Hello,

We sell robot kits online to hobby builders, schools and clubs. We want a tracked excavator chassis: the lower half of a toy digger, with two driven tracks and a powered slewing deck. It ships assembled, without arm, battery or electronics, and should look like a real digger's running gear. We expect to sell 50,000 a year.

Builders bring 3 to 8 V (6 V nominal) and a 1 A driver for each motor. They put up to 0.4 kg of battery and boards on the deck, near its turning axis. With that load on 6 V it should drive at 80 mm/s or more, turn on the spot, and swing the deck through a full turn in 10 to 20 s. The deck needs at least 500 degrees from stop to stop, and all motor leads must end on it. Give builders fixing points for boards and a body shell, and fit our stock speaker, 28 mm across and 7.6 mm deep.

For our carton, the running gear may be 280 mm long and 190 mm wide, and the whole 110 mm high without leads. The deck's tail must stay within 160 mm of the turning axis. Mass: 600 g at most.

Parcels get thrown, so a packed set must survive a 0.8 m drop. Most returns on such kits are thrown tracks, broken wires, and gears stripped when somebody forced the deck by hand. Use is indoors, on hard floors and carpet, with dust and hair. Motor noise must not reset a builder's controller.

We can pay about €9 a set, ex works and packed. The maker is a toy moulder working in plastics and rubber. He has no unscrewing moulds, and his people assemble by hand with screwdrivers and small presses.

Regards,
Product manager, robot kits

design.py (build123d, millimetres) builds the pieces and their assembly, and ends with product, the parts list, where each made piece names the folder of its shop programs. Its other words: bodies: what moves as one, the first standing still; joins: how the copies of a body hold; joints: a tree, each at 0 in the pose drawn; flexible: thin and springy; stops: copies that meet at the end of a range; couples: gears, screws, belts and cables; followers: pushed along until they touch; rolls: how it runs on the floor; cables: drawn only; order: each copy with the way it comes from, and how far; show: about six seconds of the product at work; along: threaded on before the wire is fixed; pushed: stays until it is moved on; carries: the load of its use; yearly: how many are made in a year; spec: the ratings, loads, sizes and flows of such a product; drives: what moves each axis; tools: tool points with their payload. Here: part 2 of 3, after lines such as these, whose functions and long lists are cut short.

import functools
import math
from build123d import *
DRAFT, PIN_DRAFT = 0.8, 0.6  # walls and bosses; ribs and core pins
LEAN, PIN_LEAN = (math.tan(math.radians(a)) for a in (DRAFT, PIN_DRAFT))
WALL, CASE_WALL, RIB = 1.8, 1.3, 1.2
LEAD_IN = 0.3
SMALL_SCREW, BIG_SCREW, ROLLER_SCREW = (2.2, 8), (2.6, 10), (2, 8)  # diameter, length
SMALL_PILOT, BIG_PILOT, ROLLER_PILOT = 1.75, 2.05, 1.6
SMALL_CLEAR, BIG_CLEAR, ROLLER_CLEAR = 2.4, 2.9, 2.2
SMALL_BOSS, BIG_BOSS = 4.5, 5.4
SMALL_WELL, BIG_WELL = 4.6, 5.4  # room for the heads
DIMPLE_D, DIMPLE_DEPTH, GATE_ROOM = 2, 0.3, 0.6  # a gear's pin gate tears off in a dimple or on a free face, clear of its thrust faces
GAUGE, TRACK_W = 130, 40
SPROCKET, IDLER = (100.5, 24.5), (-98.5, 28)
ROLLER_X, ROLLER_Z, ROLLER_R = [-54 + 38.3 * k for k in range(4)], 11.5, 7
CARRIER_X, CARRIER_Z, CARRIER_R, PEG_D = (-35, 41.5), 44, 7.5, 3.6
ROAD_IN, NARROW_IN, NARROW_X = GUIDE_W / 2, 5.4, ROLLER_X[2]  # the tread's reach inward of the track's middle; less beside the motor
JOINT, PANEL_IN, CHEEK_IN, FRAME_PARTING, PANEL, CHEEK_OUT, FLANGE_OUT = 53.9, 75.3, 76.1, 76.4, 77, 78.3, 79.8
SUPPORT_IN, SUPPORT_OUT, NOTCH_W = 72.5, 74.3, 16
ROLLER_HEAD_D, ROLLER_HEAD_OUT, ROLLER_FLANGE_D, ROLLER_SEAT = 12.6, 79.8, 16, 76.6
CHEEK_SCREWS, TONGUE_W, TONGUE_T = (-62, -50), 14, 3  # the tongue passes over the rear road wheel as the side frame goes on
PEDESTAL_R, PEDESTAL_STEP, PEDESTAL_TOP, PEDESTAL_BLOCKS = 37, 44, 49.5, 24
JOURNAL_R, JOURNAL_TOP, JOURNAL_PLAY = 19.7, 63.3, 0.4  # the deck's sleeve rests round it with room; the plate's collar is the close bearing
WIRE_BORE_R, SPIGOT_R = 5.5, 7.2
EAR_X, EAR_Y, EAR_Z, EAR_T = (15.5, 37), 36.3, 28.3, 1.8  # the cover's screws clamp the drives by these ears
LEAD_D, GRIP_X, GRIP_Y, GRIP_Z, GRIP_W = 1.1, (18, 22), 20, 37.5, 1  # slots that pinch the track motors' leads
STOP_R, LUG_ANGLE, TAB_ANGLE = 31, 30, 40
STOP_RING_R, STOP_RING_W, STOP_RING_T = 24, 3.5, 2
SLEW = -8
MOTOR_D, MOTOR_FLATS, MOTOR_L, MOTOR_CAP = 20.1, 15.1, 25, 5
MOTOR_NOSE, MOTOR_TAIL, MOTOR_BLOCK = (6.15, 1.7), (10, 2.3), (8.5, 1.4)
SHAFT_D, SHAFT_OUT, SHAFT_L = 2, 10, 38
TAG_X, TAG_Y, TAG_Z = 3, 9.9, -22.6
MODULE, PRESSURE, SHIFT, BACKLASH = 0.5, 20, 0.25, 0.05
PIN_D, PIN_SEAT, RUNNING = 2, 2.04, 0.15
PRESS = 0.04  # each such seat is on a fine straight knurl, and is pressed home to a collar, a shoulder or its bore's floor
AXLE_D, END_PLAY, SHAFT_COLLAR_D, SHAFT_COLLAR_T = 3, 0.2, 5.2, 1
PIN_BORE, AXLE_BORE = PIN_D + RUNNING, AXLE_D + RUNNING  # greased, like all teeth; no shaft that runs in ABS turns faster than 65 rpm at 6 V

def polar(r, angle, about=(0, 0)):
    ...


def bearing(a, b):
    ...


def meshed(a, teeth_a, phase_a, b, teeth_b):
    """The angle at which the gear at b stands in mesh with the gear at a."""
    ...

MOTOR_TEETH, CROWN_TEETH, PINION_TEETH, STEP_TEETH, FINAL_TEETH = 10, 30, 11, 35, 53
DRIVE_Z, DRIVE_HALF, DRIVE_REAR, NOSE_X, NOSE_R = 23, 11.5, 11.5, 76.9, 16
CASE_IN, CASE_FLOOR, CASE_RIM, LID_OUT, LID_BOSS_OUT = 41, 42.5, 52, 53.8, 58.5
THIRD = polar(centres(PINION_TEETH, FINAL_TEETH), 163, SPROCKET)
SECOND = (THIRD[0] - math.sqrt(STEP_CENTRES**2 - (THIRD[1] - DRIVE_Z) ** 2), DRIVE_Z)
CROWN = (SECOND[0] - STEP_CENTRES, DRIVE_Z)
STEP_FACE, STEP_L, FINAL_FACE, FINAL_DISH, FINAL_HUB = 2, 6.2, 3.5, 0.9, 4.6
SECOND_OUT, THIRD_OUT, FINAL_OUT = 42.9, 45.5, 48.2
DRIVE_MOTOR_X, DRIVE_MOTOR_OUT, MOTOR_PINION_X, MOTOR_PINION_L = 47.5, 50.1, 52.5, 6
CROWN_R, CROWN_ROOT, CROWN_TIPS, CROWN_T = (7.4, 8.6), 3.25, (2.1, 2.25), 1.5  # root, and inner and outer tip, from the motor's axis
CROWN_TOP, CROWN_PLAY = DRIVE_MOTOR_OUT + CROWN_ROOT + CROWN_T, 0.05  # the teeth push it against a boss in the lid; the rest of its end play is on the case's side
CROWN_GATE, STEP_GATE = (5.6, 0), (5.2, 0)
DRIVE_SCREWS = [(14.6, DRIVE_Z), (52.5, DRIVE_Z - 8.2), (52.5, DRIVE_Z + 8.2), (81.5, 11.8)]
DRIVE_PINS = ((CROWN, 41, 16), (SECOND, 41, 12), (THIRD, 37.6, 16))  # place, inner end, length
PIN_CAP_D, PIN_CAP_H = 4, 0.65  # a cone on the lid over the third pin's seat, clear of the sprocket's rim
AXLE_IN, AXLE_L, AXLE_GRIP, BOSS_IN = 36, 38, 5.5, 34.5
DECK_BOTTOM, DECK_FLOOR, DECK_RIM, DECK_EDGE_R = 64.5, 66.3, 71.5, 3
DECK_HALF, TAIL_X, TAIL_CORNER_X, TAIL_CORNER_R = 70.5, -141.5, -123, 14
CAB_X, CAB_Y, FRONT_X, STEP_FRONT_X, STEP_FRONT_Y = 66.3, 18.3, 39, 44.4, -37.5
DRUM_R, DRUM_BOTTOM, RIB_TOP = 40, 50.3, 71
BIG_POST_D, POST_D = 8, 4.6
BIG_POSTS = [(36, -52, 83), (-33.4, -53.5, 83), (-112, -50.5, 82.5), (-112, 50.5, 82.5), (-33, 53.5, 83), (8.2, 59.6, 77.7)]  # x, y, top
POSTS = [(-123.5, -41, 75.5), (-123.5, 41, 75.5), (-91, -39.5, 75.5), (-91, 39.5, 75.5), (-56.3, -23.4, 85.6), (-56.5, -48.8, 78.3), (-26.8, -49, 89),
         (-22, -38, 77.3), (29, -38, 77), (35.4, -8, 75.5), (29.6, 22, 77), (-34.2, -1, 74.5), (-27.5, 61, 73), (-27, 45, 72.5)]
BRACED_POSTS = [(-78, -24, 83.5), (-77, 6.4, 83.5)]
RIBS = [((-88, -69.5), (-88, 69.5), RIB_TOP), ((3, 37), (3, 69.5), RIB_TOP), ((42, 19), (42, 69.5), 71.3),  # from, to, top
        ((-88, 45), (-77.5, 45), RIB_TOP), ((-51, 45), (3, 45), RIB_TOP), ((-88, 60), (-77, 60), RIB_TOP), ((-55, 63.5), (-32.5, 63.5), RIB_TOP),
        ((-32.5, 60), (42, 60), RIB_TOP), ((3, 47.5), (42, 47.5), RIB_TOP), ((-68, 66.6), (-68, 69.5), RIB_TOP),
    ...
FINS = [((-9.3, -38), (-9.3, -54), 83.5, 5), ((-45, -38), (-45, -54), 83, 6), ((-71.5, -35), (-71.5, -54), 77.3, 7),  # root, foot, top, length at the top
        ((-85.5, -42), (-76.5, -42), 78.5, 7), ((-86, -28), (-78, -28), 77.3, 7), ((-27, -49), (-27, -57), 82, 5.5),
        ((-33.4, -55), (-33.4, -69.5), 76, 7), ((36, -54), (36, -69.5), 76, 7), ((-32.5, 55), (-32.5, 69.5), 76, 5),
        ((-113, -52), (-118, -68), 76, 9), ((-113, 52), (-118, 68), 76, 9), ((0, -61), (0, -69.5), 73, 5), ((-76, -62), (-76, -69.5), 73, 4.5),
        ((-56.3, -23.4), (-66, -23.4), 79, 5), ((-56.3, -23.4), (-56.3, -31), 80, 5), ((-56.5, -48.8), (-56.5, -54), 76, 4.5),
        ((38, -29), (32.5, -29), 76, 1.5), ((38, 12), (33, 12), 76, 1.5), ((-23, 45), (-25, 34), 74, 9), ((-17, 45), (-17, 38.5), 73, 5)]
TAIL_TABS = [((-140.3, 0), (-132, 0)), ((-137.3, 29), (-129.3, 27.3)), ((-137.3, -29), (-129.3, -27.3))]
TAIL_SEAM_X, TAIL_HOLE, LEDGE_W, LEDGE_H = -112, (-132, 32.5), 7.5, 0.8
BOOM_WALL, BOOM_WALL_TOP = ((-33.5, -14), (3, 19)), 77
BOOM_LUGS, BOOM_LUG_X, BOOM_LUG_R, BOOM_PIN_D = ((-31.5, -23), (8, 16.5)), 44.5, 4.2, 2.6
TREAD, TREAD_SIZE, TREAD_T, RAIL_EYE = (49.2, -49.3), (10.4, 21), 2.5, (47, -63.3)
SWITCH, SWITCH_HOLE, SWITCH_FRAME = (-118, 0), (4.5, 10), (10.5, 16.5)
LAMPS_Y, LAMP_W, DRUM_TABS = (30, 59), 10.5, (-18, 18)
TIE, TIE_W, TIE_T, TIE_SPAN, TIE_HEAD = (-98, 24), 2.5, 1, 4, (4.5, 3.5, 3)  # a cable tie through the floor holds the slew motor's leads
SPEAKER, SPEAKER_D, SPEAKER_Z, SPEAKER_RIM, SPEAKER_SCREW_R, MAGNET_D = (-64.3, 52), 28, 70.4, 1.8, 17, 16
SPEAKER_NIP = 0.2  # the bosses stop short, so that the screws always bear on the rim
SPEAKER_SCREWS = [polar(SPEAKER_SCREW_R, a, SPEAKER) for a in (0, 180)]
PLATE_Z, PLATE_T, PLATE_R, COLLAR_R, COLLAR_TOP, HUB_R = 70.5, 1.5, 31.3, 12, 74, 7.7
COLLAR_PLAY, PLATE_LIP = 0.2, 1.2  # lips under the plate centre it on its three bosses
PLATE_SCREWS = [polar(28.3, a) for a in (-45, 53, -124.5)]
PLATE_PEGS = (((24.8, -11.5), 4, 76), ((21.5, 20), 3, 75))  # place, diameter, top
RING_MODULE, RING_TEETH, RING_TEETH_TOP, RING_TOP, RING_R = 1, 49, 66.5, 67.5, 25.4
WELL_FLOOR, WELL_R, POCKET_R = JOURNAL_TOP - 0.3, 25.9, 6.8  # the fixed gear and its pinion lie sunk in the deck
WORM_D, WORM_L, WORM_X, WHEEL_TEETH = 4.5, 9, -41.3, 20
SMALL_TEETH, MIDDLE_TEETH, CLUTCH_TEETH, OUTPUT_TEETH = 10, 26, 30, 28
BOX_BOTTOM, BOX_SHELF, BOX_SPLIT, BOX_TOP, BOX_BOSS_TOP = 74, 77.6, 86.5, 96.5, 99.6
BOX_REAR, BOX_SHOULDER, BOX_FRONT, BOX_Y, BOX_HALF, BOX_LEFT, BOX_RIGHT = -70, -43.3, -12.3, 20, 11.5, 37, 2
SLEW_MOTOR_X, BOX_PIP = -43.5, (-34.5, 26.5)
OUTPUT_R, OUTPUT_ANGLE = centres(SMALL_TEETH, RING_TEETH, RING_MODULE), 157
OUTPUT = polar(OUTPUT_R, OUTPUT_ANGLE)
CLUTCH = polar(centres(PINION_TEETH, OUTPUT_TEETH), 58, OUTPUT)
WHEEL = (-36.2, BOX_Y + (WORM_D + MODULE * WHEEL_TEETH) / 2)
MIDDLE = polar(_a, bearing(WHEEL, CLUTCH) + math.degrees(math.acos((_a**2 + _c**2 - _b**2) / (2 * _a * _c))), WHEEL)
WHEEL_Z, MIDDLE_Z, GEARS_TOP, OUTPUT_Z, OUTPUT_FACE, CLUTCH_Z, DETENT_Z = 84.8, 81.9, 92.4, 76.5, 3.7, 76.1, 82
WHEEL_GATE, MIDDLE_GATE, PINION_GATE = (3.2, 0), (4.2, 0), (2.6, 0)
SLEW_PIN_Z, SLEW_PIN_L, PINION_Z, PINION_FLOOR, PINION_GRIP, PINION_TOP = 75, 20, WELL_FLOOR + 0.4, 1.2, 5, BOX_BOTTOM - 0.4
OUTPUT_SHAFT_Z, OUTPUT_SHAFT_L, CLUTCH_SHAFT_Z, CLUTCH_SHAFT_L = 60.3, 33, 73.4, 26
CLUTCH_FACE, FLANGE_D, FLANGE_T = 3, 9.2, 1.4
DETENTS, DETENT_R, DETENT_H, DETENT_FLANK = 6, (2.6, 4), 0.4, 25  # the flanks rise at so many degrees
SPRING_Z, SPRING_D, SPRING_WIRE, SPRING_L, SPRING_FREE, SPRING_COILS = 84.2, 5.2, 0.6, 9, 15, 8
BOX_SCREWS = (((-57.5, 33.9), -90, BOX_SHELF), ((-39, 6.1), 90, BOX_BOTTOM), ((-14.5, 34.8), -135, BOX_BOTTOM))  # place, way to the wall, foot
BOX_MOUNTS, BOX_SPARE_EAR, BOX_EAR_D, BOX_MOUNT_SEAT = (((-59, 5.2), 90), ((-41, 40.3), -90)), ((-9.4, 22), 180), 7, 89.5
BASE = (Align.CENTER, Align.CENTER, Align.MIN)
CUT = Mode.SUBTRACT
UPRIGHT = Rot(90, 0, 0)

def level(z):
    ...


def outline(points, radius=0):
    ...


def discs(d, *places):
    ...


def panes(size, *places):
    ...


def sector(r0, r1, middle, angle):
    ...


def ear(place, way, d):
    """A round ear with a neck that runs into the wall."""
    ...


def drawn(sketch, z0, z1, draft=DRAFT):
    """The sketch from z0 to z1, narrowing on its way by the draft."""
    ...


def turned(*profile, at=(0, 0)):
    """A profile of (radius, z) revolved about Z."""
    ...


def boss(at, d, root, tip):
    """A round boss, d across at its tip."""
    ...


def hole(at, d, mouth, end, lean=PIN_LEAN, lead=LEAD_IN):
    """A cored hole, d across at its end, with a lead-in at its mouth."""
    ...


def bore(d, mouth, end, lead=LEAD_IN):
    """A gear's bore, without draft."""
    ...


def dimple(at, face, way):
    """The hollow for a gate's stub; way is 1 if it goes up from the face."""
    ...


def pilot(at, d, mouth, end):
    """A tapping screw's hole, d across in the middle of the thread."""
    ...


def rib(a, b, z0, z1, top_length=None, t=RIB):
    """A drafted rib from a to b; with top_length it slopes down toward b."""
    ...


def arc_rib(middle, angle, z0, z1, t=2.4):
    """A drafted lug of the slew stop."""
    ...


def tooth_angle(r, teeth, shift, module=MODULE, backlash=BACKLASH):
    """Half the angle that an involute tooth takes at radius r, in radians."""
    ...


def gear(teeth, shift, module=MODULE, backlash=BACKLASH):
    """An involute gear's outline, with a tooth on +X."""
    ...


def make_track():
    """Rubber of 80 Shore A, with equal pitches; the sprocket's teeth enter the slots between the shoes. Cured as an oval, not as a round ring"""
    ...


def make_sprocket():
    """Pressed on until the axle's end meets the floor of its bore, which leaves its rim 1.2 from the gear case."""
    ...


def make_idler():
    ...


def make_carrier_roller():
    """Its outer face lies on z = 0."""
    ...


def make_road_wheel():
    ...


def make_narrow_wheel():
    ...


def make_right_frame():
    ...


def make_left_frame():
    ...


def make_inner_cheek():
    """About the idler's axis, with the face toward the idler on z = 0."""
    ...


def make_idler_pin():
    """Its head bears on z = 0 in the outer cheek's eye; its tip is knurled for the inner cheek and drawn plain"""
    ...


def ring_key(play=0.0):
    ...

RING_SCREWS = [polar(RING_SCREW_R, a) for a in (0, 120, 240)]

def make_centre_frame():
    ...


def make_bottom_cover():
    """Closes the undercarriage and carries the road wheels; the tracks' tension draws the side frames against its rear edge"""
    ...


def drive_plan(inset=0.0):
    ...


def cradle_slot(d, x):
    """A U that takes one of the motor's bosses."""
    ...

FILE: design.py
@functools.cache
def make_right_case():
    tail = DRIVE_MOTOR_X - MOTOR_L
    cradles = ((MOTOR_TAIL[0], tail - 0.8), (MOTOR_NOSE[0], DRIVE_MOTOR_X + 0.8))
    with BuildPart() as case:
        add(drawn(drive_plan(), CASE_RIM, CASE_IN))
        fillet([e for e in case.faces().sort_by(Axis.Z)[0].edges() if e.center().X > NOSE_X + 2], 1)
        add(drawn(drive_plan(CASE_WALL), CASE_RIM, CASE_FLOOR), mode=CUT)
        add([rib((x, DRIVE_Z - DRIVE_HALF + 0.6), (x, DRIVE_Z + DRIVE_HALF - 0.6), CASE_FLOOR, CASE_RIM) for d, x in cradles])
        for d, x in cradles:
            extrude(cradle_slot(d, x), 1, both=True, mode=CUT)
        add([boss(at, SMALL_BOSS, CASE_FLOOR, CASE_RIM) for at in DRIVE_SCREWS])
        add([boss(at, 3.8, CASE_FLOOR, out - END_PLAY) for at, out in ((CROWN, SECOND_OUT), (SECOND, SECOND_OUT), (THIRD, THIRD_OUT))] + [boss(SPROCKET, 6, CASE_FLOOR, SECOND_OUT - END_PLAY)])
        # bearing bosses on the inner wall
        add([boss(SPROCKET, 5.6, CASE_IN, BOSS_IN), boss(THIRD, 4.2, CASE_IN, BOSS_IN + 0.5), boss(THIRD, 10, CASE_IN, CASE_IN - 1.5),
             boss(SECOND, 4, CASE_IN, CASE_IN - 1.1), boss(CROWN, 4, CASE_IN, CASE_IN - 1.1)])
        add([hole(at, PIN_SEAT, out - END_PLAY, end - 0.05) for (at, end, long), out in zip(DRIVE_PINS, (SECOND_OUT, SECOND_OUT, THIRD_OUT))]
            + [hole(SPROCKET, AXLE_BORE, SECOND_OUT - END_PLAY, AXLE_IN - END_PLAY)] + [pilot(at, SMALL_PILOT, CASE_RIM, CASE_FLOOR + 1) for at in DRIVE_SCREWS], mode=CUT)
        add(drawn(panes((9.6, MOTOR_BLOCK[0] + 1), (tail + 4.7, DRIVE_Z)), CASE_FLOOR, CASE_IN, 0), mode=CUT)  # window for the terminals
        # forked ears
        for x in EAR_X:
            fork = [(x - 4, CASE_IN), (x - 3.9, EAR_Y - 3), (x - 1.6, EAR_Y - 3), (x - 1.45, EAR_Y + 1), (x, EAR_Y + 1.7), (x + 1.45, EAR_Y + 1), (x + 1.6, EAR_Y - 3), (x + 3.9, EAR_Y - 3), (x + 4, CASE_IN)]
            fork = [(max(px, DRIVE_REAR + 0.3 + (CASE_IN - out) * LEAN), out) for px, out in fork]
            add(Solid.make_loft([Wire.make_polygon([(px, z + s * LEAN * (EAR_Y - out), out) for px, out in fork]) for z, s in ((EAR_Z - EAR_T, 1), (EAR_Z, -1))], ruled=True))
    return case.part


def make_left_case():
    return mirror(make_right_case(), Plane.XY)


def lid_hoods(wall=0.0):
    """The rooms over the motor, its pinion and the crown gear, or with wall their outsides."""
    foot, tail = CASE_RIM + bool(wall), DRIVE_MOTOR_X - MOTOR_L
    over = DRIVE_MOTOR_OUT + MOTOR_FLATS / 2 + wall
    rear, front = tail - 3.7 - wall, DRIVE_MOTOR_X + 0.7 + wall
    motor = panes((front - rear, MOTOR_D + 0.1 + 1.8 * wall), ((front + rear) / 2, DRIVE_Z))
    tunnel = panes((12, 7.4 + 2 * wall), (DRIVE_MOTOR_X + 4, DRIVE_Z))
    return drawn(motor, foot, over, 4) + drawn(tunnel, foot, LID_OUT + wall, 0) + [boss(CROWN, 2 * (CROWN_R[1] + 0.5 + wall), foot, CROWN_TOP + CROWN_PLAY + GATE_ROOM + wall)]


def lid_bearing():
    """The axle's bore is narrowest in the lid's plate, so that the track's tension doesn't lever the lid's nose off the case"""
    r, neck = AXLE_BORE / 2, CASE_RIM + LEAD_IN
    return turned((0, CASE_RIM), (r + LEAD_IN, CASE_RIM), (r, neck), (r + LEAN * (LID_BOSS_OUT - neck), LID_BOSS_OUT), (0, LID_BOSS_OUT), at=SPROCKET)


@functools.cache
def make_right_lid():
    with BuildPart() as lid:
        add(drawn(drive_plan(), CASE_RIM, LID_OUT, 0))
        add(lid_hoods(CASE_WALL))
        add([boss(CROWN, 4.2, CROWN_TOP + 1, CROWN_TOP + 3.3), boss(SPROCKET, 6, LID_OUT, LID_BOSS_OUT)])
        add(turned((0, LID_OUT), (PIN_CAP_D / 2, LID_OUT), (PIN_CAP_D / 2 - PIN_CAP_H, LID_OUT + PIN_CAP_H), (0, LID_OUT + PIN_CAP_H), at=THIRD))
        add(lid_hoods(), mode=CUT)
        add([boss(SECOND, 3.8, CASE_RIM, SECOND_OUT + STEP_L + END_PLAY), boss(CROWN, 4.4, CROWN_TOP + 1, CROWN_TOP + CROWN_PLAY)])
        add([hole(at, PIN_SEAT, mouth, end + long + 0.05) for (at, end, long), mouth in zip(DRIVE_PINS, (CROWN_TOP + CROWN_PLAY, SECOND_OUT + STEP_L + END_PLAY, CASE_RIM))]
            + [lid_bearing()] + drawn(discs(SMALL_CLEAR, *DRIVE_SCREWS), CASE_RIM, LID_OUT, 0), mode=CUT)
    return lid.part


def make_left_lid():
    return mirror(make_right_lid(), Plane.XY)


def make_motor_pinion():
    """Nylon, which yields to the shaft's knurl without splitting. The shaft's end stops on its closed end, whose gate in the middle leaves no weld line."""
    with BuildPart() as pinion:
        extrude(gear(MOTOR_TEETH, SHIFT), MOTOR_PINION_L)
        add([bore(SHAFT_D - PRESS, 0, DRIVE_MOTOR_X + SHAFT_OUT - MOTOR_PINION_X), dimple((0, 0), MOTOR_PINION_L, -1)], mode=CUT)
    return pinion.part


def crown_tooth(r, reach, root):
    """The section of a face-gear tooth at radius r: the rack that the motor's pinion rolls on there."""
    rolling = r * MOTOR_TEETH / CROWN_TEETH
    slope = math.tan(math.acos(MODULE * MOTOR_TEETH / 2 * math.cos(math.radians(PRESSURE)) / rolling))
    half = math.pi * r / CROWN_TEETH - rolling * tooth_angle(rolling, MOTOR_TEETH, SHIFT) - BACKLASH
    tip, foot = (half + (depth - rolling) * slope for depth in (reach, CROWN_ROOT))
    low = root - CROWN_ROOT + reach
    return Wire.make_polygon([(r, -foot, root), (r, -tip, low), (r, tip, low), (r, foot, root)])


def make_crown_gear():
    """Its pinion's end lies on z = 0."""
    root, top, face = DRIVE_MOTOR_OUT + CROWN_ROOT - SECOND_OUT, CROWN_TOP - SECOND_OUT, 3.6
    with BuildPart() as crown:
        extrude(gear(PINION_TEETH, SHIFT), face)
        add(turned((0, face), (3.65, face), (3.75, root), (CROWN_R[1] + 0.15, root), (CROWN_R[1] + 0.15, top), (0, top)))
        with PolarLocations(0, CROWN_TEETH):
            add(Solid.make_loft([crown_tooth(r, reach, root) for r, reach in zip(CROWN_R, CROWN_TIPS)], ruled=True))
        add([bore(PIN_BORE, 0, top), dimple(CROWN_GATE, top, -1)], mode=CUT)
    return crown.part


def make_step_gear():
    with BuildPart() as step:
        extrude(gear(STEP_TEETH, -SHIFT), STEP_FACE)
        extrude(gear(PINION_TEETH, SHIFT), STEP_L)
        add([bore(PIN_BORE, 0, STEP_L), dimple(STEP_GATE, 0, 1)], mode=CUT)
    return step.part


def make_final_gear():
    """Its dished face is pressed home on the axle's collar; its hub's end stands free of the case."""
    seat = FINAL_FACE - FINAL_DISH
    with BuildPart() as final:
        extrude(gear(FINAL_TEETH, -SHIFT), FINAL_FACE)
        add([turned((3.4, 0), (11, 0), (10.9, FINAL_DISH), (3.5, FINAL_DISH)), turned((0, FINAL_FACE), (11, FINAL_FACE), (10.9, seat), (0, seat))], mode=CUT)
        add(boss((0, 0), 6.4, 0, -FINAL_HUB))
        add(bore(AXLE_D - PRESS, seat, -FINAL_HUB), mode=CUT)
    return final.part


def shaft_profile(*steps):
    """A shaft from z = 0 with chamfered ends; each step is a diameter and the z at which it ends."""
    corners = [(d / 2, z) for (d, end), start in zip(steps, (0, *(end for d, end in steps))) for z in (start, end)]
    (first, _), (last, length) = corners[0], corners[-1]
    return [(0, 0), (first - LEAD_IN, 0), (first, LEAD_IN), *corners[1:-1], (last, length - LEAD_IN), (last - LEAD_IN, length), (0, length)]


def axle_profile():
    seat = FINAL_OUT + FINAL_FACE - FINAL_DISH - AXLE_IN
    return shaft_profile((AXLE_D, seat), (SHAFT_COLLAR_D, seat + SHAFT_COLLAR_T), (AXLE_D, AXLE_L))


def make_axle():
    """Its collar bears on the lid and its inner end in the case's boss, which an anvil backs while the sprocket is pressed on.
    Knurled where the final gear and the sprocket sit; drawn plain"""
    with BuildPart() as axle:
        add(turned(*axle_profile()))
    return axle.part


# ---------------------------------------------------------------- Deck
def deck_plan(inset=0.0):
    half, cab, front, step = DECK_HALF - inset, CAB_X - inset, FRONT_X - inset, STEP_FRONT_X - inset
    corner = TAIL_CORNER_X + 1.7 * inset
    with BuildSketch() as sketch:
        with BuildLine():
            Polyline((corner, -half), (step, -half), (step, STEP_FRONT_Y - inset), (front, STEP_FRONT_Y - inset), (front, CAB_Y + inset), (cab, CAB_Y + inset), (cab, half), (corner, half))
            ThreePointArc((corner, half), (TAIL_X + inset, 0), (corner, -half))
        make_face()
        fillet(sketch.vertices().group_by(Axis.X)[0], TAIL_CORNER_R - inset)
    return sketch.sketch


def tray(inset=0.0):
    """The deck's pan, or with inset its inside."""
    with BuildPart() as pan:
        add(drawn(deck_plan(inset), DECK_RIM, DECK_BOTTOM + inset, 1.5))
        fillet(pan.faces().sort_by(Axis.Z)[0].edges(), DECK_EDGE_R - inset)
    return pan.part


def drum_plan(inset=0.0):
    with BuildSketch() as sketch:
        Circle(DRUM_R - inset)
        with Locations((FRONT_X - 0.3 - inset, 0)):
            Rectangle(10, DRUM_R, align=(Align.MIN, Align.CENTER), mode=CUT)
    return sketch.sketch


def sleeve_bore():
    r = JOURNAL_R + JOURNAL_PLAY
    return turned((0, PEDESTAL_TOP), (r + 0.6, PEDESTAL_TOP), (r + 0.18, PEDESTAL_TOP + 0.5), (r, WELL_FLOOR), (0, WELL_FLOOR))


def gear_well(wall=0.0):
    """The room for the fixed gear and the pinion, or with wall its outside."""
    top = DECK_BOTTOM if wall else DECK_FLOOR
    return [boss((0, 0), 2 * (WELL_R + wall), top, WELL_FLOOR - wall), boss(OUTPUT, 2 * (POCKET_R + 0.7 * wall), top, WELL_FLOOR - wall)]


def post_bore(x, y, top):
    """The screws for a body shell pass up through the big posts."""
    return boss((x, y), BIG_WELL - 0.2, DECK_BOTTOM, top - 4)


def lamp_recesses():
    return [drawn(panes((2, LAMP_W), (CAB_X + 0.3, y)), DECK_RIM - 3.8, DECK_RIM - 1.4, 0)[0] for y in LAMPS_Y]


def tail_ledge():
    with BuildSketch() as sketch:
        add(deck_plan(WALL - 0.4))
        add(Pos(LEDGE_W, 0) * deck_plan(WALL - 0.6), mode=CUT)
    return sketch.sketch


def make_deck():
    floor, sleeve = DECK_FLOOR - 0.3, JOURNAL_R + JOURNAL_PLAY + WALL
    with BuildPart() as deck:
        add(tray())
        add(drawn(drum_plan(), DECK_BOTTOM + 3.5, DRUM_BOTTOM))
        add([tray(WALL)] + drawn(drum_plan(WALL + 0.2), DRUM_BOTTOM, DECK_BOTTOM), mode=CUT)
        # journal sleeve, ribs that keep the stop ring down, and the stop lug
        add([boss((0, 0), 2 * sleeve + 0.3, DECK_BOTTOM, PEDESTAL_TOP), arc_rib(180, LUG_ANGLE + 0.4, DECK_BOTTOM, PEDESTAL_TOP + 4)]
            + [rib(polar(sleeve - 0.5, a), polar(STOP_RING_R + 2.5, a), DECK_BOTTOM, PEDESTAL_TOP + STOP_RING_T + 0.4) for a in range(20, 360, 60)])
        add([rib(polar(DRUM_R - 1.1, a - 3), polar(DRUM_R - 1.1, a + 3), DRUM_BOTTOM + 0.5, DRUM_BOTTOM - 1) for a in DRUM_TABS])
        # gear well, with the output shaft's lower bearing in its floor
        add([*gear_well(WALL), boss(OUTPUT, 4.6, WELL_FLOOR - 1, OUTPUT_SHAFT_Z - END_PLAY)])
        add([sleeve_bore(), *gear_well(), hole(OUTPUT, PIN_BORE, WELL_FLOOR, OUTPUT_SHAFT_Z - END_PLAY)], mode=CUT)
        # floor pads, the ledge round the tail, the backs of the lamps and the frame of the switch opening
        add(drawn(tail_ledge(), floor, DECK_FLOOR + LEDGE_H, 0) + drawn(panes((2.4, LAMP_W + 2), *((CAB_X - WALL - 0.2, y) for y in LAMPS_Y)), floor, DECK_RIM - 0.8))
        add(drawn(outline([(-128, -23), (-104, -23), (-104, 23), (-128, 23)], 2), floor, DECK_FLOOR + 0.3, 0)
            + drawn(outline([(-101, -7), (-93, -14), (-88, -14), (-88, 14), (-93, 14), (-101, 7)]), floor, DECK_FLOOR + 0.7, 0)
            + drawn(panes((13, 36), (53, 45)), floor, DECK_FLOOR + 0.3, 0))
        add(drawn(panes(SWITCH_FRAME, SWITCH), floor, DECK_FLOOR + 1.5, 40))
        # ribs, fins and posts
        add([rib(a, b, floor, top) for a, b, top in RIBS])
        add([rib(a, b, floor, top, length) for a, b, top, length in FINS] + [rib(a, b, floor, DECK_RIM + 1.5, 5.5) for a, b in TAIL_TABS])
        braced = BRACED_POSTS + [(*at, BOX_SPLIT) for at, way in BOX_MOUNTS]
        add([boss(p[:2], BIG_POST_D, floor, p[2]) for p in BIG_POSTS] + [boss(p[:2], POST_D, floor, p[2]) for p in POSTS] + [boss(p[:2], BIG_BOSS, floor, p[2]) for p in braced])
        add([rib(p[:2], polar(7, a, p), floor, p[2] - 2, 3.6) for p in BRACED_POSTS for a in (0, 90, 180, 270)]
            + [rib(at, polar(7.5, way + a, at), floor, BOX_SPLIT - 1, 3.6) for at, way in BOX_MOUNTS for a in (90, 180, 270)])
        spigots = [at for at, way, foot in BOX_SCREWS if foot == BOX_BOTTOM]
        add([turned((0, floor), (2.9, floor), (2.8, BOX_BOTTOM), (SMALL_WELL / 2 - 0.05, BOX_BOTTOM), (SMALL_WELL / 2 - 0.05, BOX_BOTTOM + 1.2), (SMALL_WELL / 2 - 0.35, BOX_BOTTOM + 1.5),
                    (0, BOX_BOTTOM + 1.5), at=at) for at in spigots])
        add([turned((0, DECK_BOTTOM - 2), (SMALL_BOSS / 2, DECK_BOTTOM - 2), (SMALL_BOSS / 2 + 0.05, floor), (SMALL_BOSS / 2, PLATE_Z), (0, PLATE_Z), at=at) for at in PLATE_SCREWS])
        # speaker seat
        seat, rim = SPEAKER_D / 2 + 0.15, SPEAKER_Z + SPEAKER_RIM
        add([turned((seat - 1.5, floor), (seat + 1.5, floor), (seat + 1.4, rim - 0.3), (seat + 0.1, rim - 0.3), (seat, SPEAKER_Z), (seat - 1.4, SPEAKER_Z), at=SPEAKER)]
            + [boss(at, BIG_BOSS, floor, rim - SPEAKER_NIP) for at in SPEAKER_SCREWS])
        # boom wall with its lugs and pins
        add([rib((FRONT_X - WALL / 2, y0), (FRONT_X - WALL / 2, y1), DECK_RIM, BOOM_WALL_TOP, t=WALL - 0.15) for y0, y1 in BOOM_WALL])
        with BuildSketch(Plane.XZ) as lug:
            with Locations((BOOM_LUG_X, DECK_RIM)):
                Circle(BOOM_LUG_R)
            add(outline([(FRONT_X - 1, DECK_RIM - BOOM_LUG_R - 0.1), (BOOM_LUG_X, DECK_RIM - BOOM_LUG_R), (BOOM_LUG_X, DECK_RIM + BOOM_LUG_R), (FRONT_X - 1, DECK_RIM + BOOM_LUG_R + 0.1)]))
        cheek = extrude(amount=1, both=True, mode=Mode.PRIVATE) & rib((FRONT_X - 3, 0), (FRONT_X + 12, 0), DECK_RIM, DECK_RIM + 5, t=1.5).fuse(rib((FRONT_X - 3, 0), (FRONT_X + 12, 0), DECK_RIM, DECK_RIM - 5, t=1.5))
        with Locations(*((0, y) for pair in BOOM_LUGS for y in pair)):
            add(cheek)
        with Locations(*((BOOM_LUG_X, (y0 + y1) / 2, DECK_RIM) for y0, y1 in BOOM_LUGS)):
            Cylinder(BOOM_PIN_D / 2, BOOM_LUGS[0][1] - BOOM_LUGS[0][0], rotation=(90, 0, 0))
        # grid step and hand rail eye
        with BuildSketch(level(DECK_RIM)), Locations(TREAD):
            RectangleRounded(*TREAD_SIZE, 0.8)
            with Locations((0.2, 0)), GridLocations(2.9, 6.4, 3, 3):
                Rectangle(1.6, 5, mode=CUT)
        extrude(amount=-TREAD_T)
        add(drawn(discs(6.2, RAIL_EYE), DECK_RIM, DECK_RIM - 4))
        # holes
        add([post_bore(*p) for p in BIG_POSTS]
            + [turned((0, p[2] - 4), (BIG_CLEAR / 2, p[2] - 4), (BIG_CLEAR / 2, p[2] - 2.5), (2.75, p[2] - 2.5), (2.8, p[2]), (0, p[2]), at=p[:2]) for p in BIG_POSTS], mode=CUT)
        add([hole(p[:2], SMALL_PILOT, p[2], max(DECK_FLOOR, p[2] - 18)) for p in POSTS] + [pilot(p[:2], BIG_PILOT, p[2], p[2] - 16) for p in braced]
            + [pilot(at, SMALL_PILOT, BOX_BOTTOM + 1.5, DECK_FLOOR) for at in spigots] + [pilot(at, SMALL_PILOT, PLATE_Z, DECK_BOTTOM - 1.1) for at in PLATE_SCREWS]
            + [pilot(at, BIG_PILOT, rim - SPEAKER_NIP, DECK_BOTTOM + 1) for at in SPEAKER_SCREWS] + [boss(RAIL_EYE, 3, DECK_RIM, DECK_RIM - 4)], mode=CUT)
        sound = [(SPEAKER[0] + dx, SPEAKER[1]) for dx in (-7.2, -3.6, 0, 3.6, 7.2)]
        add(drawn(panes(SWITCH_HOLE, SWITCH), DECK_BOTTOM, DECK_FLOOR + 1.5, -1) + drawn(panes((2, 16), *sound), DECK_BOTTOM, DECK_FLOOR, 0) + lamp_recesses(), mode=CUT)
        add(drawn(panes((TIE_W + 0.5, TIE_T + 0.5), *((TIE[0], TIE[1] + s * (TIE_SPAN + TIE_T) / 2) for s in (-1, 1))), DECK_BOTTOM, DECK_FLOOR, 0), mode=CUT)
        add(drawn(discs(2.6, TAIL_HOLE), DECK_BOTTOM, DECK_FLOOR + LEDGE_H, 0) + [rib((TAIL_SEAM_X, s * (DECK_HALF + 1)), (TAIL_SEAM_X, s * (DECK_HALF - 0.5)), DECK_BOTTOM, DECK_RIM, t=0.8) for s in (-1, 1)], mode=CUT)
    return deck.part


def make_stop_ring():
    """Stands on z = 0 with its tab toward +X"""
    with BuildPart() as ring:
        add(turned((STOP_RING_R + LEAD_IN, 0), (STOP_RING_R + STOP_RING_W, 0), (STOP_RING_R + STOP_RING_W, STOP_RING_T), (STOP_RING_R, STOP_RING_T), (STOP_RING_R, LEAD_IN)))
        extrude(sector(STOP_RING_R + 1, STOP_R + 1.2, 0, TAB_ANGLE), STOP_RING_T)
        add(arc_rib(0, TAB_ANGLE, STOP_RING_T, 8))
    return ring.part


RING_SEAT = JOURNAL_TOP + 1.3
SCALLOP, SCALLOP_D = polar(OUTPUT_R, OUTPUT_ANGLE + SLEW), 13  # lets the pinion past the flange


def make_slew_ring():
    """The fixed gear: its rim keeps the deck on the journal, its flange covers the teeth, and the leads pass through its hub."""
    web = RING_TOP - 1.5
    with BuildPart() as ring:
        extrude(level(JOURNAL_TOP) * gear(RING_TEETH, -SHIFT, RING_MODULE, 0.1), RING_TEETH_TOP - JOURNAL_TOP)
        with BuildSketch(level(RING_TEETH_TOP)):
            Circle(RING_R)
            with Locations(SCALLOP):
                Circle(SCALLOP_D / 2, mode=CUT)
        extrude(amount=RING_TOP - RING_TEETH_TOP)
        add(turned((HUB_R + 0.5, JOURNAL_TOP), (JOURNAL_R + 0.8, JOURNAL_TOP), (JOURNAL_R + 0.7, web), (HUB_R + 0.6, web)), mode=CUT)
        add([boss(at, BIG_WELL + 2.4, web, JOURNAL_TOP) for at in RING_SCREWS] + drawn(ring_key(), web, JOURNAL_TOP - WALL, DRAFT))
        add([boss((0, 0), 2 * HUB_R, RING_TOP, COLLAR_TOP - 0.7), turned((0, JOURNAL_TOP), (SPIGOT_R, JOURNAL_TOP), (SPIGOT_R, JOURNAL_TOP - 2.5), (SPIGOT_R - LEAD_IN, JOURNAL_TOP - 2.8), (0, JOURNAL_TOP - 2.8))])
        add([hole((0, 0), 2 * WIRE_BORE_R, COLLAR_TOP - 0.7, JOURNAL_TOP - 2.8)]
            + [turned((0, JOURNAL_TOP), (BIG_CLEAR / 2, JOURNAL_TOP), (BIG_CLEAR / 2, RING_SEAT), (BIG_WELL / 2, RING_SEAT), (BIG_WELL / 2, RING_TOP), (0, RING_TOP), at=at) for at in RING_SCREWS], mode=CUT)
    return ring.part


def make_pivot_plate():
    """Its collar runs on the fixed gear's hub and takes the pinion's side force."""
    top = PLATE_Z + PLATE_T
    with BuildPart() as plate:
        with BuildSketch(level(PLATE_Z)):
            add(outline([(9, -13), (26, -33), (40, 0), (40, 35), (20, 34), (7, 11), (-11, 1), (-34, -21), (-20, -40), (-9, -35.5)]))
            Circle(PLATE_R, mode=Mode.INTERSECT)
            Circle(COLLAR_R + 0.8)
        extrude(amount=PLATE_T)
        add(turned((0, top), (COLLAR_R, top), (COLLAR_R - 0.1, COLLAR_TOP - 0.6), (COLLAR_R - 0.7, COLLAR_TOP), (0, COLLAR_TOP)))
        add([boss(at, d, top, high) for at, d, high in PLATE_PEGS])
        add([drawn(Pos(*at) * sector(SMALL_BOSS / 2 + 0.03, SMALL_BOSS / 2 + 1.2, bearing(at, (0, 0)), 150), PLATE_Z, PLATE_Z - PLATE_LIP, 5)[0] for at in PLATE_SCREWS])
        add([hole((0, 0), 2 * HUB_R + COLLAR_PLAY, PLATE_Z, COLLAR_TOP)] + [boss(at, d - 2, high, top) for at, d, high in PLATE_PEGS] + drawn(discs(SMALL_CLEAR, *PLATE_SCREWS), PLATE_Z, top, 0), mode=CUT)
    return plate.part


# ---------------------------------------------------------------- Slew drive
def box_plan(inset=0.0, rear=BOX_REAR):
    shoulder, front, left, right = BOX_SHOULDER + inset, BOX_FRONT - inset, BOX_LEFT - inset, BOX_RIGHT + inset
    high, low = BOX_Y + BOX_HALF - inset, BOX_Y - BOX_HALF + inset
    tail = [(shoulder, high), (rear + inset, high), (rear + inset, low)] if rear < BOX_SHOULDER else [(shoulder, low)]
    with BuildSketch() as sketch:
        add(outline([(front, right), (front, left), (shoulder, left), *tail, (-37 + inset / 2, low), (-32 + inset / 2, right)]))
        for y, r in ((left, 13.5), (right, 9)):
            fillet(sketch.vertices().sort_by_distance((front, y))[0], r - inset)
    return sketch.sketch


def motor_seats():
    """Round seats for the motor's two bosses, halved by the split."""
    return [Plane((x, BOX_Y, BOX_SPLIT), z_dir=(1, 0, 0)).location * Solid.make_cylinder(d / 2 + 0.05, 4)
            for d, x in ((MOTOR_TAIL[0], BOX_REAR - 1), (MOTOR_NOSE[0], SLEW_MOTOR_X - 1))]


def bulkhead(z):
    return rib((BOX_SHOULDER + 0.6, BOX_Y - BOX_HALF + 0.6), (BOX_SHOULDER + 0.6, BOX_Y + BOX_HALF - 0.4), z, BOX_SPLIT)


def box_rooms(inset=CASE_WALL):
    return drawn(box_plan(inset), BOX_SPLIT, BOX_SHELF + inset) + drawn(box_plan(inset, BOX_SHOULDER), BOX_SPLIT, BOX_BOTTOM + inset)

def make_slew_case():
    floor = BOX_BOTTOM + CASE_WALL
    with BuildPart() as case:
        add(drawn(box_plan(), BOX_SPLIT, BOX_SHELF) + drawn(box_plan(0, BOX_SHOULDER), BOX_SPLIT, BOX_BOTTOM))
        add([drawn(ear(at, way, BOX_EAR_D), BOX_SPLIT, foot)[0] for at, way, foot in BOX_SCREWS])
        add(box_rooms(), mode=CUT)
        add([bulkhead(floor), boss(WHEEL, 4.2, floor, WHEEL_Z - END_PLAY), boss(MIDDLE, 4.2, floor, MIDDLE_Z - END_PLAY),
             boss(CLUTCH, 4.2, floor, CLUTCH_Z - 2 * END_PLAY), boss(CLUTCH, 4.6, BOX_BOTTOM, CLUTCH_SHAFT_Z - 1.2)])
        add(motor_seats() + [hole(WHEEL, PIN_SEAT, WHEEL_Z - END_PLAY, SLEW_PIN_Z - 0.05), hole(MIDDLE, PIN_SEAT, MIDDLE_Z - END_PLAY, SLEW_PIN_Z - 0.05),
                             hole(CLUTCH, PIN_BORE, CLUTCH_Z - 2 * END_PLAY, CLUTCH_SHAFT_Z - END_PLAY), hole(OUTPUT, AXLE_D + 0.5, floor, BOX_BOTTOM)], mode=CUT)
        add([turned((0, foot), (SMALL_WELL / 2 + 0.05, foot), (SMALL_WELL / 2 - 0.06, BOX_SPLIT - 2), (SMALL_CLEAR / 2, BOX_SPLIT - 2), (SMALL_CLEAR / 2, BOX_SPLIT), (0, BOX_SPLIT), at=at)
             for at, way, foot in BOX_SCREWS], mode=CUT)
    return case.part


def make_slew_lid():
    ceiling, collar_top = BOX_TOP - CASE_WALL, SPRING_Z + SPRING_L + SHAFT_COLLAR_T
    shaft_top = OUTPUT_SHAFT_Z + OUTPUT_SHAFT_L
    with BuildPart() as lid:
        add(drawn(box_plan(), BOX_SPLIT, BOX_TOP))
        add([drawn(ear(at, way, SMALL_BOSS + 0.1), BOX_SPLIT, BOX_TOP)[0] for at, way, foot in BOX_SCREWS] + [drawn(ear(at, way, BOX_EAR_D + 0.4), BOX_SPLIT, BOX_TOP)[0] for at, way in BOX_MOUNTS]
            + drawn(ear(*BOX_SPARE_EAR, BOX_EAR_D - 0.6), BOX_SPLIT, BOX_TOP - 3))
        add([boss(CLUTCH, 7.4, BOX_TOP, BOX_TOP + 0.7), boss(CLUTCH, 4.4, BOX_TOP, BOX_BOSS_TOP)])
        add([*drawn(box_plan(CASE_WALL), BOX_SPLIT, ceiling), dimple(BOX_PIP, BOX_TOP, -1)], mode=CUT)
        add([bulkhead(ceiling), rib((-52, BOX_Y - 6), (-52, BOX_Y + 6), ceiling, BOX_SPLIT + MOTOR_FLATS / 2), boss(WHEEL, 4.2, ceiling, GEARS_TOP + END_PLAY),
             boss(MIDDLE, 4.2, ceiling, GEARS_TOP + END_PLAY), boss(CLUTCH, 5, ceiling, collar_top + END_PLAY), boss(OUTPUT, 4.6, ceiling, BOX_SPLIT + 1.5)])
        add(motor_seats() + [hole(at, PIN_SEAT, GEARS_TOP + END_PLAY, SLEW_PIN_Z + SLEW_PIN_L + 0.05) for at in (WHEEL, MIDDLE)]
            + [hole(CLUTCH, PIN_BORE, collar_top + END_PLAY, BOX_BOSS_TOP), hole(OUTPUT, PIN_BORE, BOX_SPLIT + 1.5, shaft_top + END_PLAY)]
            + [pilot(at, SMALL_PILOT, BOX_SPLIT, ceiling - 0.5) for at, way, foot in BOX_SCREWS], mode=CUT)
        add([turned((0, BOX_SPLIT), (BIG_CLEAR / 2, BOX_SPLIT), (BIG_CLEAR / 2 + 0.05, BOX_MOUNT_SEAT), (BIG_WELL / 2 - 0.15, BOX_MOUNT_SEAT), (BIG_WELL / 2 - 0.08, BOX_TOP), (0, BOX_TOP), at=at) for at, way in BOX_MOUNTS]
            + [boss(BOX_SPARE_EAR[0], 4, BOX_TOP, BOX_SPLIT + 1.5)], mode=CUT)
        add(drawn(panes((9, 15), (BOX_REAR + CASE_WALL + 4.6, BOX_Y)), ceiling, BOX_TOP, 0), mode=CUT)  # window for the terminals
    return lid.part


def make_worm():
    """Nylon, one start, right-handed, with a lead angle of 6.3 degrees; the shaft's end stops on the floor of its bore."""
    lead, r, slope = math.pi * MODULE, WORM_D / 2, math.tan(math.radians(PRESSURE))
    root, over = r - 1.2 * MODULE, r + 1.2 * MODULE
    first = (WHEEL[0] - WORM_X) % lead - 2 * lead
    section = Face(Wire.make_polygon([(x, 0, s * (lead / 4 + (x - r) * slope)) for x, s in ((root, -1), (over, -1), (over, 1), (root, 1))]))
    groove = Solid.sweep(section, Edge.make_helix(lead, lead, r), is_frenet=True)
    with BuildPart() as worm:
        Cylinder(r + 0.9 * MODULE, WORM_L, align=BASE, rotation=(0, 0, 90))
        for k in range(round(WORM_L / lead) + 3):
            add(Pos(0, 0, first + k * lead) * groove, mode=CUT)
        add(bore(SHAFT_D - PRESS, 0, SLEW_MOTOR_X + SHAFT_OUT - WORM_X, LEAD_IN / 2), mode=CUT)
    return worm.part


def make_worm_wheel():
    face, top = 2 * (BOX_SPLIT - WHEEL_Z), GEARS_TOP - WHEEL_Z
    with BuildPart() as wheel:
        extrude(gear(WHEEL_TEETH, 0, backlash=0.1), face)
        extrude(gear(SMALL_TEETH, SHIFT), top)
        add([bore(PIN_BORE, 0, top), dimple(WHEEL_GATE, 0, 1)], mode=CUT)
    return wheel.part


def make_middle_gear():
    top = GEARS_TOP - MIDDLE_Z
    with BuildPart() as middle:
        extrude(gear(SMALL_TEETH, SHIFT), CLUTCH_FACE + 1)
        add(boss((0, 0), 6.3, top - 3.2, CLUTCH_FACE + 1))
        extrude(level(top - 3.2) * gear(MIDDLE_TEETH, -SHIFT), 3.2)
        add([bore(PIN_BORE, 0, top), dimple(MIDDLE_GATE, top, -1)], mode=CUT)
    return middle.part


def detent(z, play=0.0):
    """One of the clutch's ridges."""
    crest, foot = 0.25, 0.25 + DETENT_H / math.tan(math.radians(DETENT_FLANK))
    return Solid.make_loft([Wire.make_polygon([(r, -foot, z), (r, -crest, z + DETENT_H), (r, crest, z + DETENT_H), (r, foot, z)]) for r in (DETENT_R[0] - play, DETENT_R[1] + play)], ruled=True)


def make_clutch_pinion():
    """Nylon, pressed home on the shaft's shoulder, which sets the spring's length."""
    top = DETENT_Z - CLUTCH_Z
    with BuildPart() as pinion:
        extrude(gear(PINION_TEETH, SHIFT), top - FLANGE_T)
        add(drawn(discs(FLANGE_D), top - FLANGE_T, top, 0))
        with PolarLocations(0, DETENTS):
            add(detent(top))
        add(bore(PIN_D - PRESS, top, 0, LEAD_IN / 2), mode=CUT)
    return pinion.part


def make_clutch_gear():
    """Free on its shaft: the spring presses it onto the pinion's detents, which drive and centre it."""
    with BuildPart() as clutch:
        extrude(gear(CLUTCH_TEETH, -SHIFT), CLUTCH_FACE)
        add(boss((0, 0), SPRING_D + 0.2, CLUTCH_FACE, SPRING_Z - DETENT_Z), mode=CUT)  # the spring's seat
        with PolarLocations(0, DETENTS):
            add(detent(0, 0.2), mode=CUT)
        add(bore(AXLE_BORE, 0, CLUTCH_FACE), mode=CUT)
    return clutch.part


def clutch_shaft_profile():
    collar = SPRING_Z + SPRING_L - CLUTCH_SHAFT_Z
    return shaft_profile((PIN_D, DETENT_Z - CLUTCH_SHAFT_Z), (AXLE_D, collar), (SHAFT_COLLAR_D, collar + SHAFT_COLLAR_T), (PIN_D, CLUTCH_SHAFT_L))


def make_clutch_shaft():
    """The spring bears on the collar. Knurled where its pinion sits; drawn plain"""
    with BuildPart() as shaft:
        add(turned(*clutch_shaft_profile()))
    return shaft.part


def make_clutch_spring():
    with BuildPart() as spring:
        Cylinder(SPRING_D / 2, SPRING_L, align=BASE)
        Cylinder(SPRING_D / 2 - SPRING_WIRE, SPRING_L, align=BASE, mode=CUT)
    return spring.part


def make_output_gear():
    """Its underside is pressed home on the shaft's collar."""
    with BuildPart() as output:
        extrude(gear(OUTPUT_TEETH, -SHIFT), OUTPUT_FACE)
        add([turned((3.2, z0), (5.2, z0), (5.1, z1), (3.3, z1)) for z0, z1 in ((0, 0.9), (OUTPUT_FACE, OUTPUT_FACE - 0.9))], mode=CUT)
        add(bore(AXLE_D - PRESS, 0, OUTPUT_FACE), mode=CUT)
    return output.part


def output_shaft_profile():
    steps = (PIN_D, PINION_Z + PINION_FLOOR), (AXLE_D, OUTPUT_Z - SHAFT_COLLAR_T), (SHAFT_COLLAR_D, OUTPUT_Z), (AXLE_D, OUTPUT_Z + OUTPUT_FACE + LEAD_IN)
    return shaft_profile(*((d, z - OUTPUT_SHAFT_Z) for d, z in steps), (PIN_D, OUTPUT_SHAFT_L))


def make_output_shaft():
    """Its thin ends run in the deck and the lid, with both gears between them. Knurled where these sit; drawn plain"""
    with BuildPart() as shaft:
        add(turned(*output_shaft_profile()))
    return shaft.part


def make_slew_pinion():
    """Pressed home on the shaft's lower shoulder while the case is open and an anvil backs the shaft."""
    face, top, grip = RING_TEETH_TOP - 2 * END_PLAY - PINION_Z, PINION_TOP - PINION_Z, PINION_FLOOR + PINION_GRIP
    with BuildPart() as pinion:
        extrude(gear(SMALL_TEETH, SHIFT, RING_MODULE, 0.1), face)
        add(boss((0, 0), 5.8, face, top))
        add([hole((0, 0), AXLE_D + 0.05, top, grip), bore(AXLE_D - PRESS, grip + PRESS, PINION_FLOOR, PRESS), dimple(PINION_GATE, 0, 1)] + drawn(discs(PIN_BORE), 0, PINION_FLOOR, 0), mode=CUT)
    return pinion.part


# ---------------------------------------------------------------- Bought parts
def make_motor():
    """Standard 130 can: its front lies on z = 0 and its terminals on the +y flat."""
    with BuildPart() as motor:
        with BuildSketch():
            Circle(MOTOR_D / 2)
            Rectangle(MOTOR_D, MOTOR_FLATS, mode=Mode.INTERSECT)
        extrude(amount=-MOTOR_L)
        fillet(motor.faces().sort_by(Axis.Z)[-1].edges(), 0.8)
        Cylinder(MOTOR_NOSE[0] / 2, MOTOR_NOSE[1], align=BASE)
        with BuildSketch(level(-MOTOR_L)):
            Circle(MOTOR_TAIL[0] / 2)
            with Locations((0, 4 - MOTOR_FLATS / 2)):
                Rectangle(MOTOR_D, 5, align=(Align.CENTER, Align.MAX), mode=CUT)
        extrude(amount=-MOTOR_TAIL[1])
        with Locations((0, MOTOR_FLATS / 2, -MOTOR_L)):
            Box(*MOTOR_BLOCK, MOTOR_CAP - 0.2, align=(Align.CENTER, Align.MIN, Align.MIN))
        with Locations((-TAG_X, TAG_Y - 0.2, TAG_Z), (TAG_X, TAG_Y - 0.2, TAG_Z)):
            Box(0.3, 2, 1.8)
        Cylinder(SHAFT_D / 2 + 0.02, 2 * SHAFT_L, mode=CUT)
    return motor.part


def make_motor_shaft():
    """Its end is knurled for the pinion or worm; drawn plain"""
    with BuildPart() as shaft:
        add(Pos(0, 0, SHAFT_OUT - SHAFT_L) * turned(*shaft_profile((SHAFT_D, SHAFT_L))))
    return shaft.part


def make_capacitor():
    """100 nF across the motor's tags, in the motor's coordinates"""
    with BuildPart() as capacitor:
        with Locations((0, TAG_Y - 0.2, TAG_Z + 4.6)):
            Cylinder(1.9, 1.4, rotation=(90, 0, 0))
        for s in (-1, 1):
            with Locations((s * 1.2, TAG_Y - 0.2, TAG_Z - 0.2)):
                Box(0.4, 0.4, 4.2, align=BASE)
            with Locations((s * (TAG_X + 0.85) / 2, TAG_Y - 0.2, TAG_Z)):
                Box(TAG_X - 1.15, 0.4, 0.4)
    return capacitor.part


def make_pin(length):
    """Ordered to +-0.1 in length, closer than its standard, as it lies between two blind seats."""
    with BuildPart() as pin:
        Cylinder(PIN_D / 2, length, align=BASE)
        chamfer(pin.edges().filter_by(GeomType.CIRCLE), 0.2)
    return pin.part


def make_screw(d, length, washer=0.0):
    """A pan-head tapping screw with a cross recess; its head bears on z = 0. The thread is drawn plain"""
    r, head, high = d / 2, 0.95 * d, 0.83 * d
    flange = [(washer / 2, 0), (washer / 2, 0.5), (head, 0.5)] if washer else [(head, 0)]
    with BuildPart() as screw:
        add(turned((0, -length), (0.1 * d, -length), (r, 0.8 * d - length), (r, 0), *flange, (head, 0.48 * d), (0.85 * d, 0.68 * d), (0.63 * d, high), (0, high)))
        with Locations((0, 0, high)):
            Box(d, 0.22 * d, 0.9 * d, mode=CUT)
            Box(0.22 * d, d, 0.9 * d, mode=CUT)
    return screw.part


def make_cable_tie():
    """Drawn closed and trimmed: the deck's floor has its top on z = 0, and the leads lie on it along X"""
    under = DECK_BOTTOM - DECK_FLOOR
    with BuildPart() as tie:
        with Locations((0, 0, under - TIE_T)):
            Box(TIE_W, TIE_SPAN + 2 * TIE_T, LEAD_D - under + 2 * TIE_T, align=BASE)
        with Locations((0, 0, under)):
            Box(TIE_W + 1, TIE_SPAN, LEAD_D - under, align=BASE, mode=CUT)
        with Locations((0, TIE_SPAN / 2, 0)):
            Box(*TIE_HEAD, align=(Align.CENTER, Align.MIN, Align.MIN))
    return tie.part


def make_speaker_frame():
    """Its rim's front lies on z = 0, the magnet points up."""
    r = SPEAKER_D / 2
    with BuildPart() as frame:
        add(turned((r - 1.8, 0), (r, 0), (r, SPEAKER_RIM), (r - 1.4, SPEAKER_RIM), (r - 1.8, 2.8), (9, 2.8), (8.8, 4.4), (0, 4.4), (0, 3.6), (8.2, 3.6), (8.4, 2), (r - 1.8, 2)))
        add([drawn(sector(9.9, 11.2, a, 30), 1.5, 3, 0)[0] for a in range(-45, 180, 52)], mode=CUT)
    return frame.part


def make_speaker_magnet():
    with BuildPart() as magnet:
        add(turned((0, 4.4), (MAGNET_D / 2, 4.4), (MAGNET_D / 2, 7), (MAGNET_D / 2 - 0.6, 7.6), (0, 7.6)))
    return magnet.part


def make_speaker_cone():
    r = SPEAKER_D / 2 - 1.8
    with BuildPart() as cone:
        add(turned((r, 0.4), (r, 0.7), (r - 2, 0.7), (5, 2.4), (0, 1.5), (0, 1.2), (5, 2.1), (r - 2, 0.4)))
    return cone.part


def make_speaker_tags():
    with BuildPart() as tags:
        extrude(level(2.8) * sector(9.3, 12, 230, 60), 0.6)
        add(drawn(discs(2, polar(10.6, 210), polar(10.6, 250)), 3.4, 3.9, 0))
    return tags.part


# ---------------------------------------------------------------- Places
SIDES = {"right": -1, "left": 1}
ON_DECK = Rot(0, 0, SLEW)
FLIP = Rot(180, 0, 0)


def across(s, at, out, phase=0.0, inward=False):
    """A place on a cross axis of side s, with Z pointing outward."""
    x, z = polar(1, phase)
    return Plane((at[0], s * out, at[1]), x_dir=(x, 0, z), z_dir=(0, -s if inward else s, 0)).location


def on_deck(at, z, phase=0.0):
    return ON_DECK * Pos(*at, z) * Rot(0, 0, phase)


def deck_point(x, y, z):
    return [round(v, 3) for v in (ON_DECK * Pos(x, y, z)).position]


THIRD_PHASE = meshed(SPROCKET, FINAL_TEETH, 0, THIRD, PINION_TEETH)
SECOND_PHASE = meshed(THIRD, STEP_TEETH, THIRD_PHASE, SECOND, PINION_TEETH)
CROWN_PHASE = meshed(SECOND, STEP_TEETH, SECOND_PHASE, CROWN, PINION_TEETH)
MOTOR_PHASE = (CROWN_PHASE - 180 - 180 / CROWN_TEETH) * CROWN_TEETH / MOTOR_TEETH
WHEEL_PHASE = -90
MIDDLE_PHASE = meshed(WHEEL, SMALL_TEETH, WHEEL_PHASE, MIDDLE, MIDDLE_TEETH)
CLUTCH_PHASE = meshed(MIDDLE, SMALL_TEETH, MIDDLE_PHASE, CLUTCH, CLUTCH_TEETH)
OUTPUT_PHASE = meshed(CLUTCH, PINION_TEETH, CLUTCH_PHASE, OUTPUT, OUTPUT_TEETH)
PINION_PHASE = meshed((0, 0), RING_TEETH, -SLEW, OUTPUT, SMALL_TEETH)
MOTORS = [*(Plane((DRIVE_MOTOR_X, s * DRIVE_MOTOR_OUT, DRIVE_Z), x_dir=(0, 0, s), z_dir=(1, 0, 0)).location for s in SIDES.values()),
          ON_DECK * Plane((SLEW_MOTOR_X, BOX_Y, BOX_SPLIT), x_dir=(0, 1, 0), z_dir=(1, 0, 0)).location]


def motor_pinion_place(s):
    y, z = polar(1, -MOTOR_PHASE)
    return Plane((MOTOR_PINION_X, s * DRIVE_MOTOR_OUT, DRIVE_Z), x_dir=(0, s * y, z), z_dir=(1, 0, 0)).location


if __name__ == "__main__":
    both = SIDES.values()
    track, sprocket, idler, idler_pin, carrier, cheek = make_track(), make_sprocket(), make_idler(), make_idler_pin(), make_carrier_roller(), make_inner_cheek()
    wide_wheel, narrow_wheel = make_road_wheel(), make_narrow_wheel()
    motor, motor_shaft, capacitor = make_motor(), make_motor_shaft(), make_capacitor()
    motor_pinion, crown_gear, step_gear, final_gear, axle = make_motor_pinion(), make_crown_gear(), make_step_gear(), make_final_gear(), make_axle()
    short_pin, long_pin, slew_pin = make_pin(DRIVE_PINS[1][2]), make_pin(DRIVE_PINS[0][2]), make_pin(SLEW_PIN_L)
    small_screw, big_screw, roller_screw, washer_screw = make_screw(*SMALL_SCREW), make_screw(*BIG_SCREW), make_screw(*ROLLER_SCREW), make_screw(BIG_SCREW[0], 6, 7.6)
    speaker = on_deck(SPEAKER, SPEAKER_Z)
    assembly = Compound(children=[
        Pos(0, 0, 0) * make_centre_frame(),  # Centre frame-1
        Pos(0, 0, 0) * make_bottom_cover(),  # Bottom cover-1
        UPRIGHT * make_right_frame(),  # Right frame-1
        UPRIGHT * make_left_frame(),  # Left frame-1
        *[across(s, IDLER, JOINT) * cheek for s in both],  # Inner cheek
        *[Pos(0, s * GAUGE / 2, 0) * UPRIGHT * track for s in both],  # Track
        *[across(s, SPROCKET, GAUGE / 2) * sprocket for s in both],  # Sprocket
        *[across(s, IDLER, GAUGE / 2) * idler for s in both],  # Idler
        *[across(s, IDLER, CHEEK_OUT) * idler_pin for s in both],  # Idler pin
        *[across(s, (x, CARRIER_Z), SUPPORT_IN - END_PLAY) * carrier for s in both for x in CARRIER_X],  # Carrier roller
        *[across(s, (x, ROLLER_Z), GAUGE / 2) * wide_wheel for s in both for x in ROLLER_X if x != NARROW_X],  # Road wheel
        *[across(s, (NARROW_X, ROLLER_Z), GAUGE / 2) * narrow_wheel for s in both],  # Narrow wheel
        UPRIGHT * make_right_case(),  # Right case-1
        UPRIGHT * make_left_case(),  # Left case-1
        UPRIGHT * make_right_lid(),  # Right lid-1
        UPRIGHT * make_left_lid(),  # Left lid-1
        *[place * motor for place in MOTORS],  # Motor
        *[place * motor_shaft for place in MOTORS],  # Motor shaft
        *[place * capacitor for place in MOTORS],  # Capacitor
        *[motor_pinion_place(s) * motor_pinion for s in both],  # Motor pinion
        *[across(s, CROWN, SECOND_OUT, CROWN_PHASE) * crown_gear for s in both],  # Crown gear
        *[across(s, *place) * step_gear for s in both for place in ((SECOND, SECOND_OUT, SECOND_PHASE), (THIRD, THIRD_OUT, THIRD_PHASE))],  # Step gear
        *[across(s, SPROCKET, FINAL_OUT) * final_gear for s in both],  # Final gear
        *[across(s, SPROCKET, AXLE_IN) * axle for s in both],  # Axle
        *[across(s, *DRIVE_PINS[1][:2]) * short_pin for s in both],  # Short pin
        *[across(s, at, end) * long_pin for s in both for at, end, long in DRIVE_PINS[::2]],  # Long pin
        Pos(0, 0, PEDESTAL_TOP) * make_stop_ring(),  # Stop ring-1
        ON_DECK * make_deck(),  # Deck-1
        Pos(0, 0, 0) * make_slew_ring(),  # Slew ring-1
        ON_DECK * make_pivot_plate(),  # Pivot plate-1
        ON_DECK * make_slew_case(),  # Slew case-1
        ON_DECK * make_slew_lid(),  # Slew lid-1
        MOTORS[2] * Pos(0, 0, WORM_X - SLEW_MOTOR_X) * make_worm(),  # Worm-1
        on_deck(WHEEL, WHEEL_Z, WHEEL_PHASE) * make_worm_wheel(),  # Worm wheel-1
        on_deck(MIDDLE, MIDDLE_Z, MIDDLE_PHASE) * make_middle_gear(),  # Middle gear-1
        on_deck(CLUTCH, DETENT_Z, CLUTCH_PHASE) * make_clutch_gear(),  # Clutch gear-1
        on_deck(CLUTCH, CLUTCH_Z, CLUTCH_PHASE) * make_clutch_pinion(),  # Clutch pinion-1
        on_deck(CLUTCH, CLUTCH_SHAFT_Z) * make_clutch_shaft(),  # Clutch shaft-1
        on_deck(CLUTCH, SPRING_Z) * make_clutch_spring(),  # Clutch spring-1
        on_deck(OUTPUT, OUTPUT_Z, OUTPUT_PHASE) * make_output_gear(),  # Output gear-1
        on_deck(OUTPUT, OUTPUT_SHAFT_Z) * make_output_shaft(),  # Output shaft-1
        on_deck(OUTPUT, PINION_Z, PINION_PHASE) * make_slew_pinion(),  # Slew pinion-1
        *[on_deck(at, SLEW_PIN_Z) * slew_pin for at in (WHEEL, MIDDLE)],  # Slew pin
        speaker * make_speaker_frame(),  # Speaker frame-1
        speaker * make_speaker_magnet(),  # Speaker magnet-1
        speaker * make_speaker_cone(),  # Speaker cone-1
        speaker * make_speaker_tags(),  # Speaker tags-1
        on_deck(TIE, DECK_FLOOR) * make_cable_tie(),  # Cable tie-1
        *[across(s, at, LID_OUT) * small_screw for s in both for at in DRIVE_SCREWS],  # Drive screw
        *[across(s, (x, IDLER[1]), JOINT - TONGUE_T, inward=True) * small_screw for s in both for x in CHEEK_SCREWS],  # Cheek screw
        *[across(s, (x, ROLLER_Z), ROLLER_SEAT) * roller_screw for s in both for x in ROLLER_X],  # Roller screw
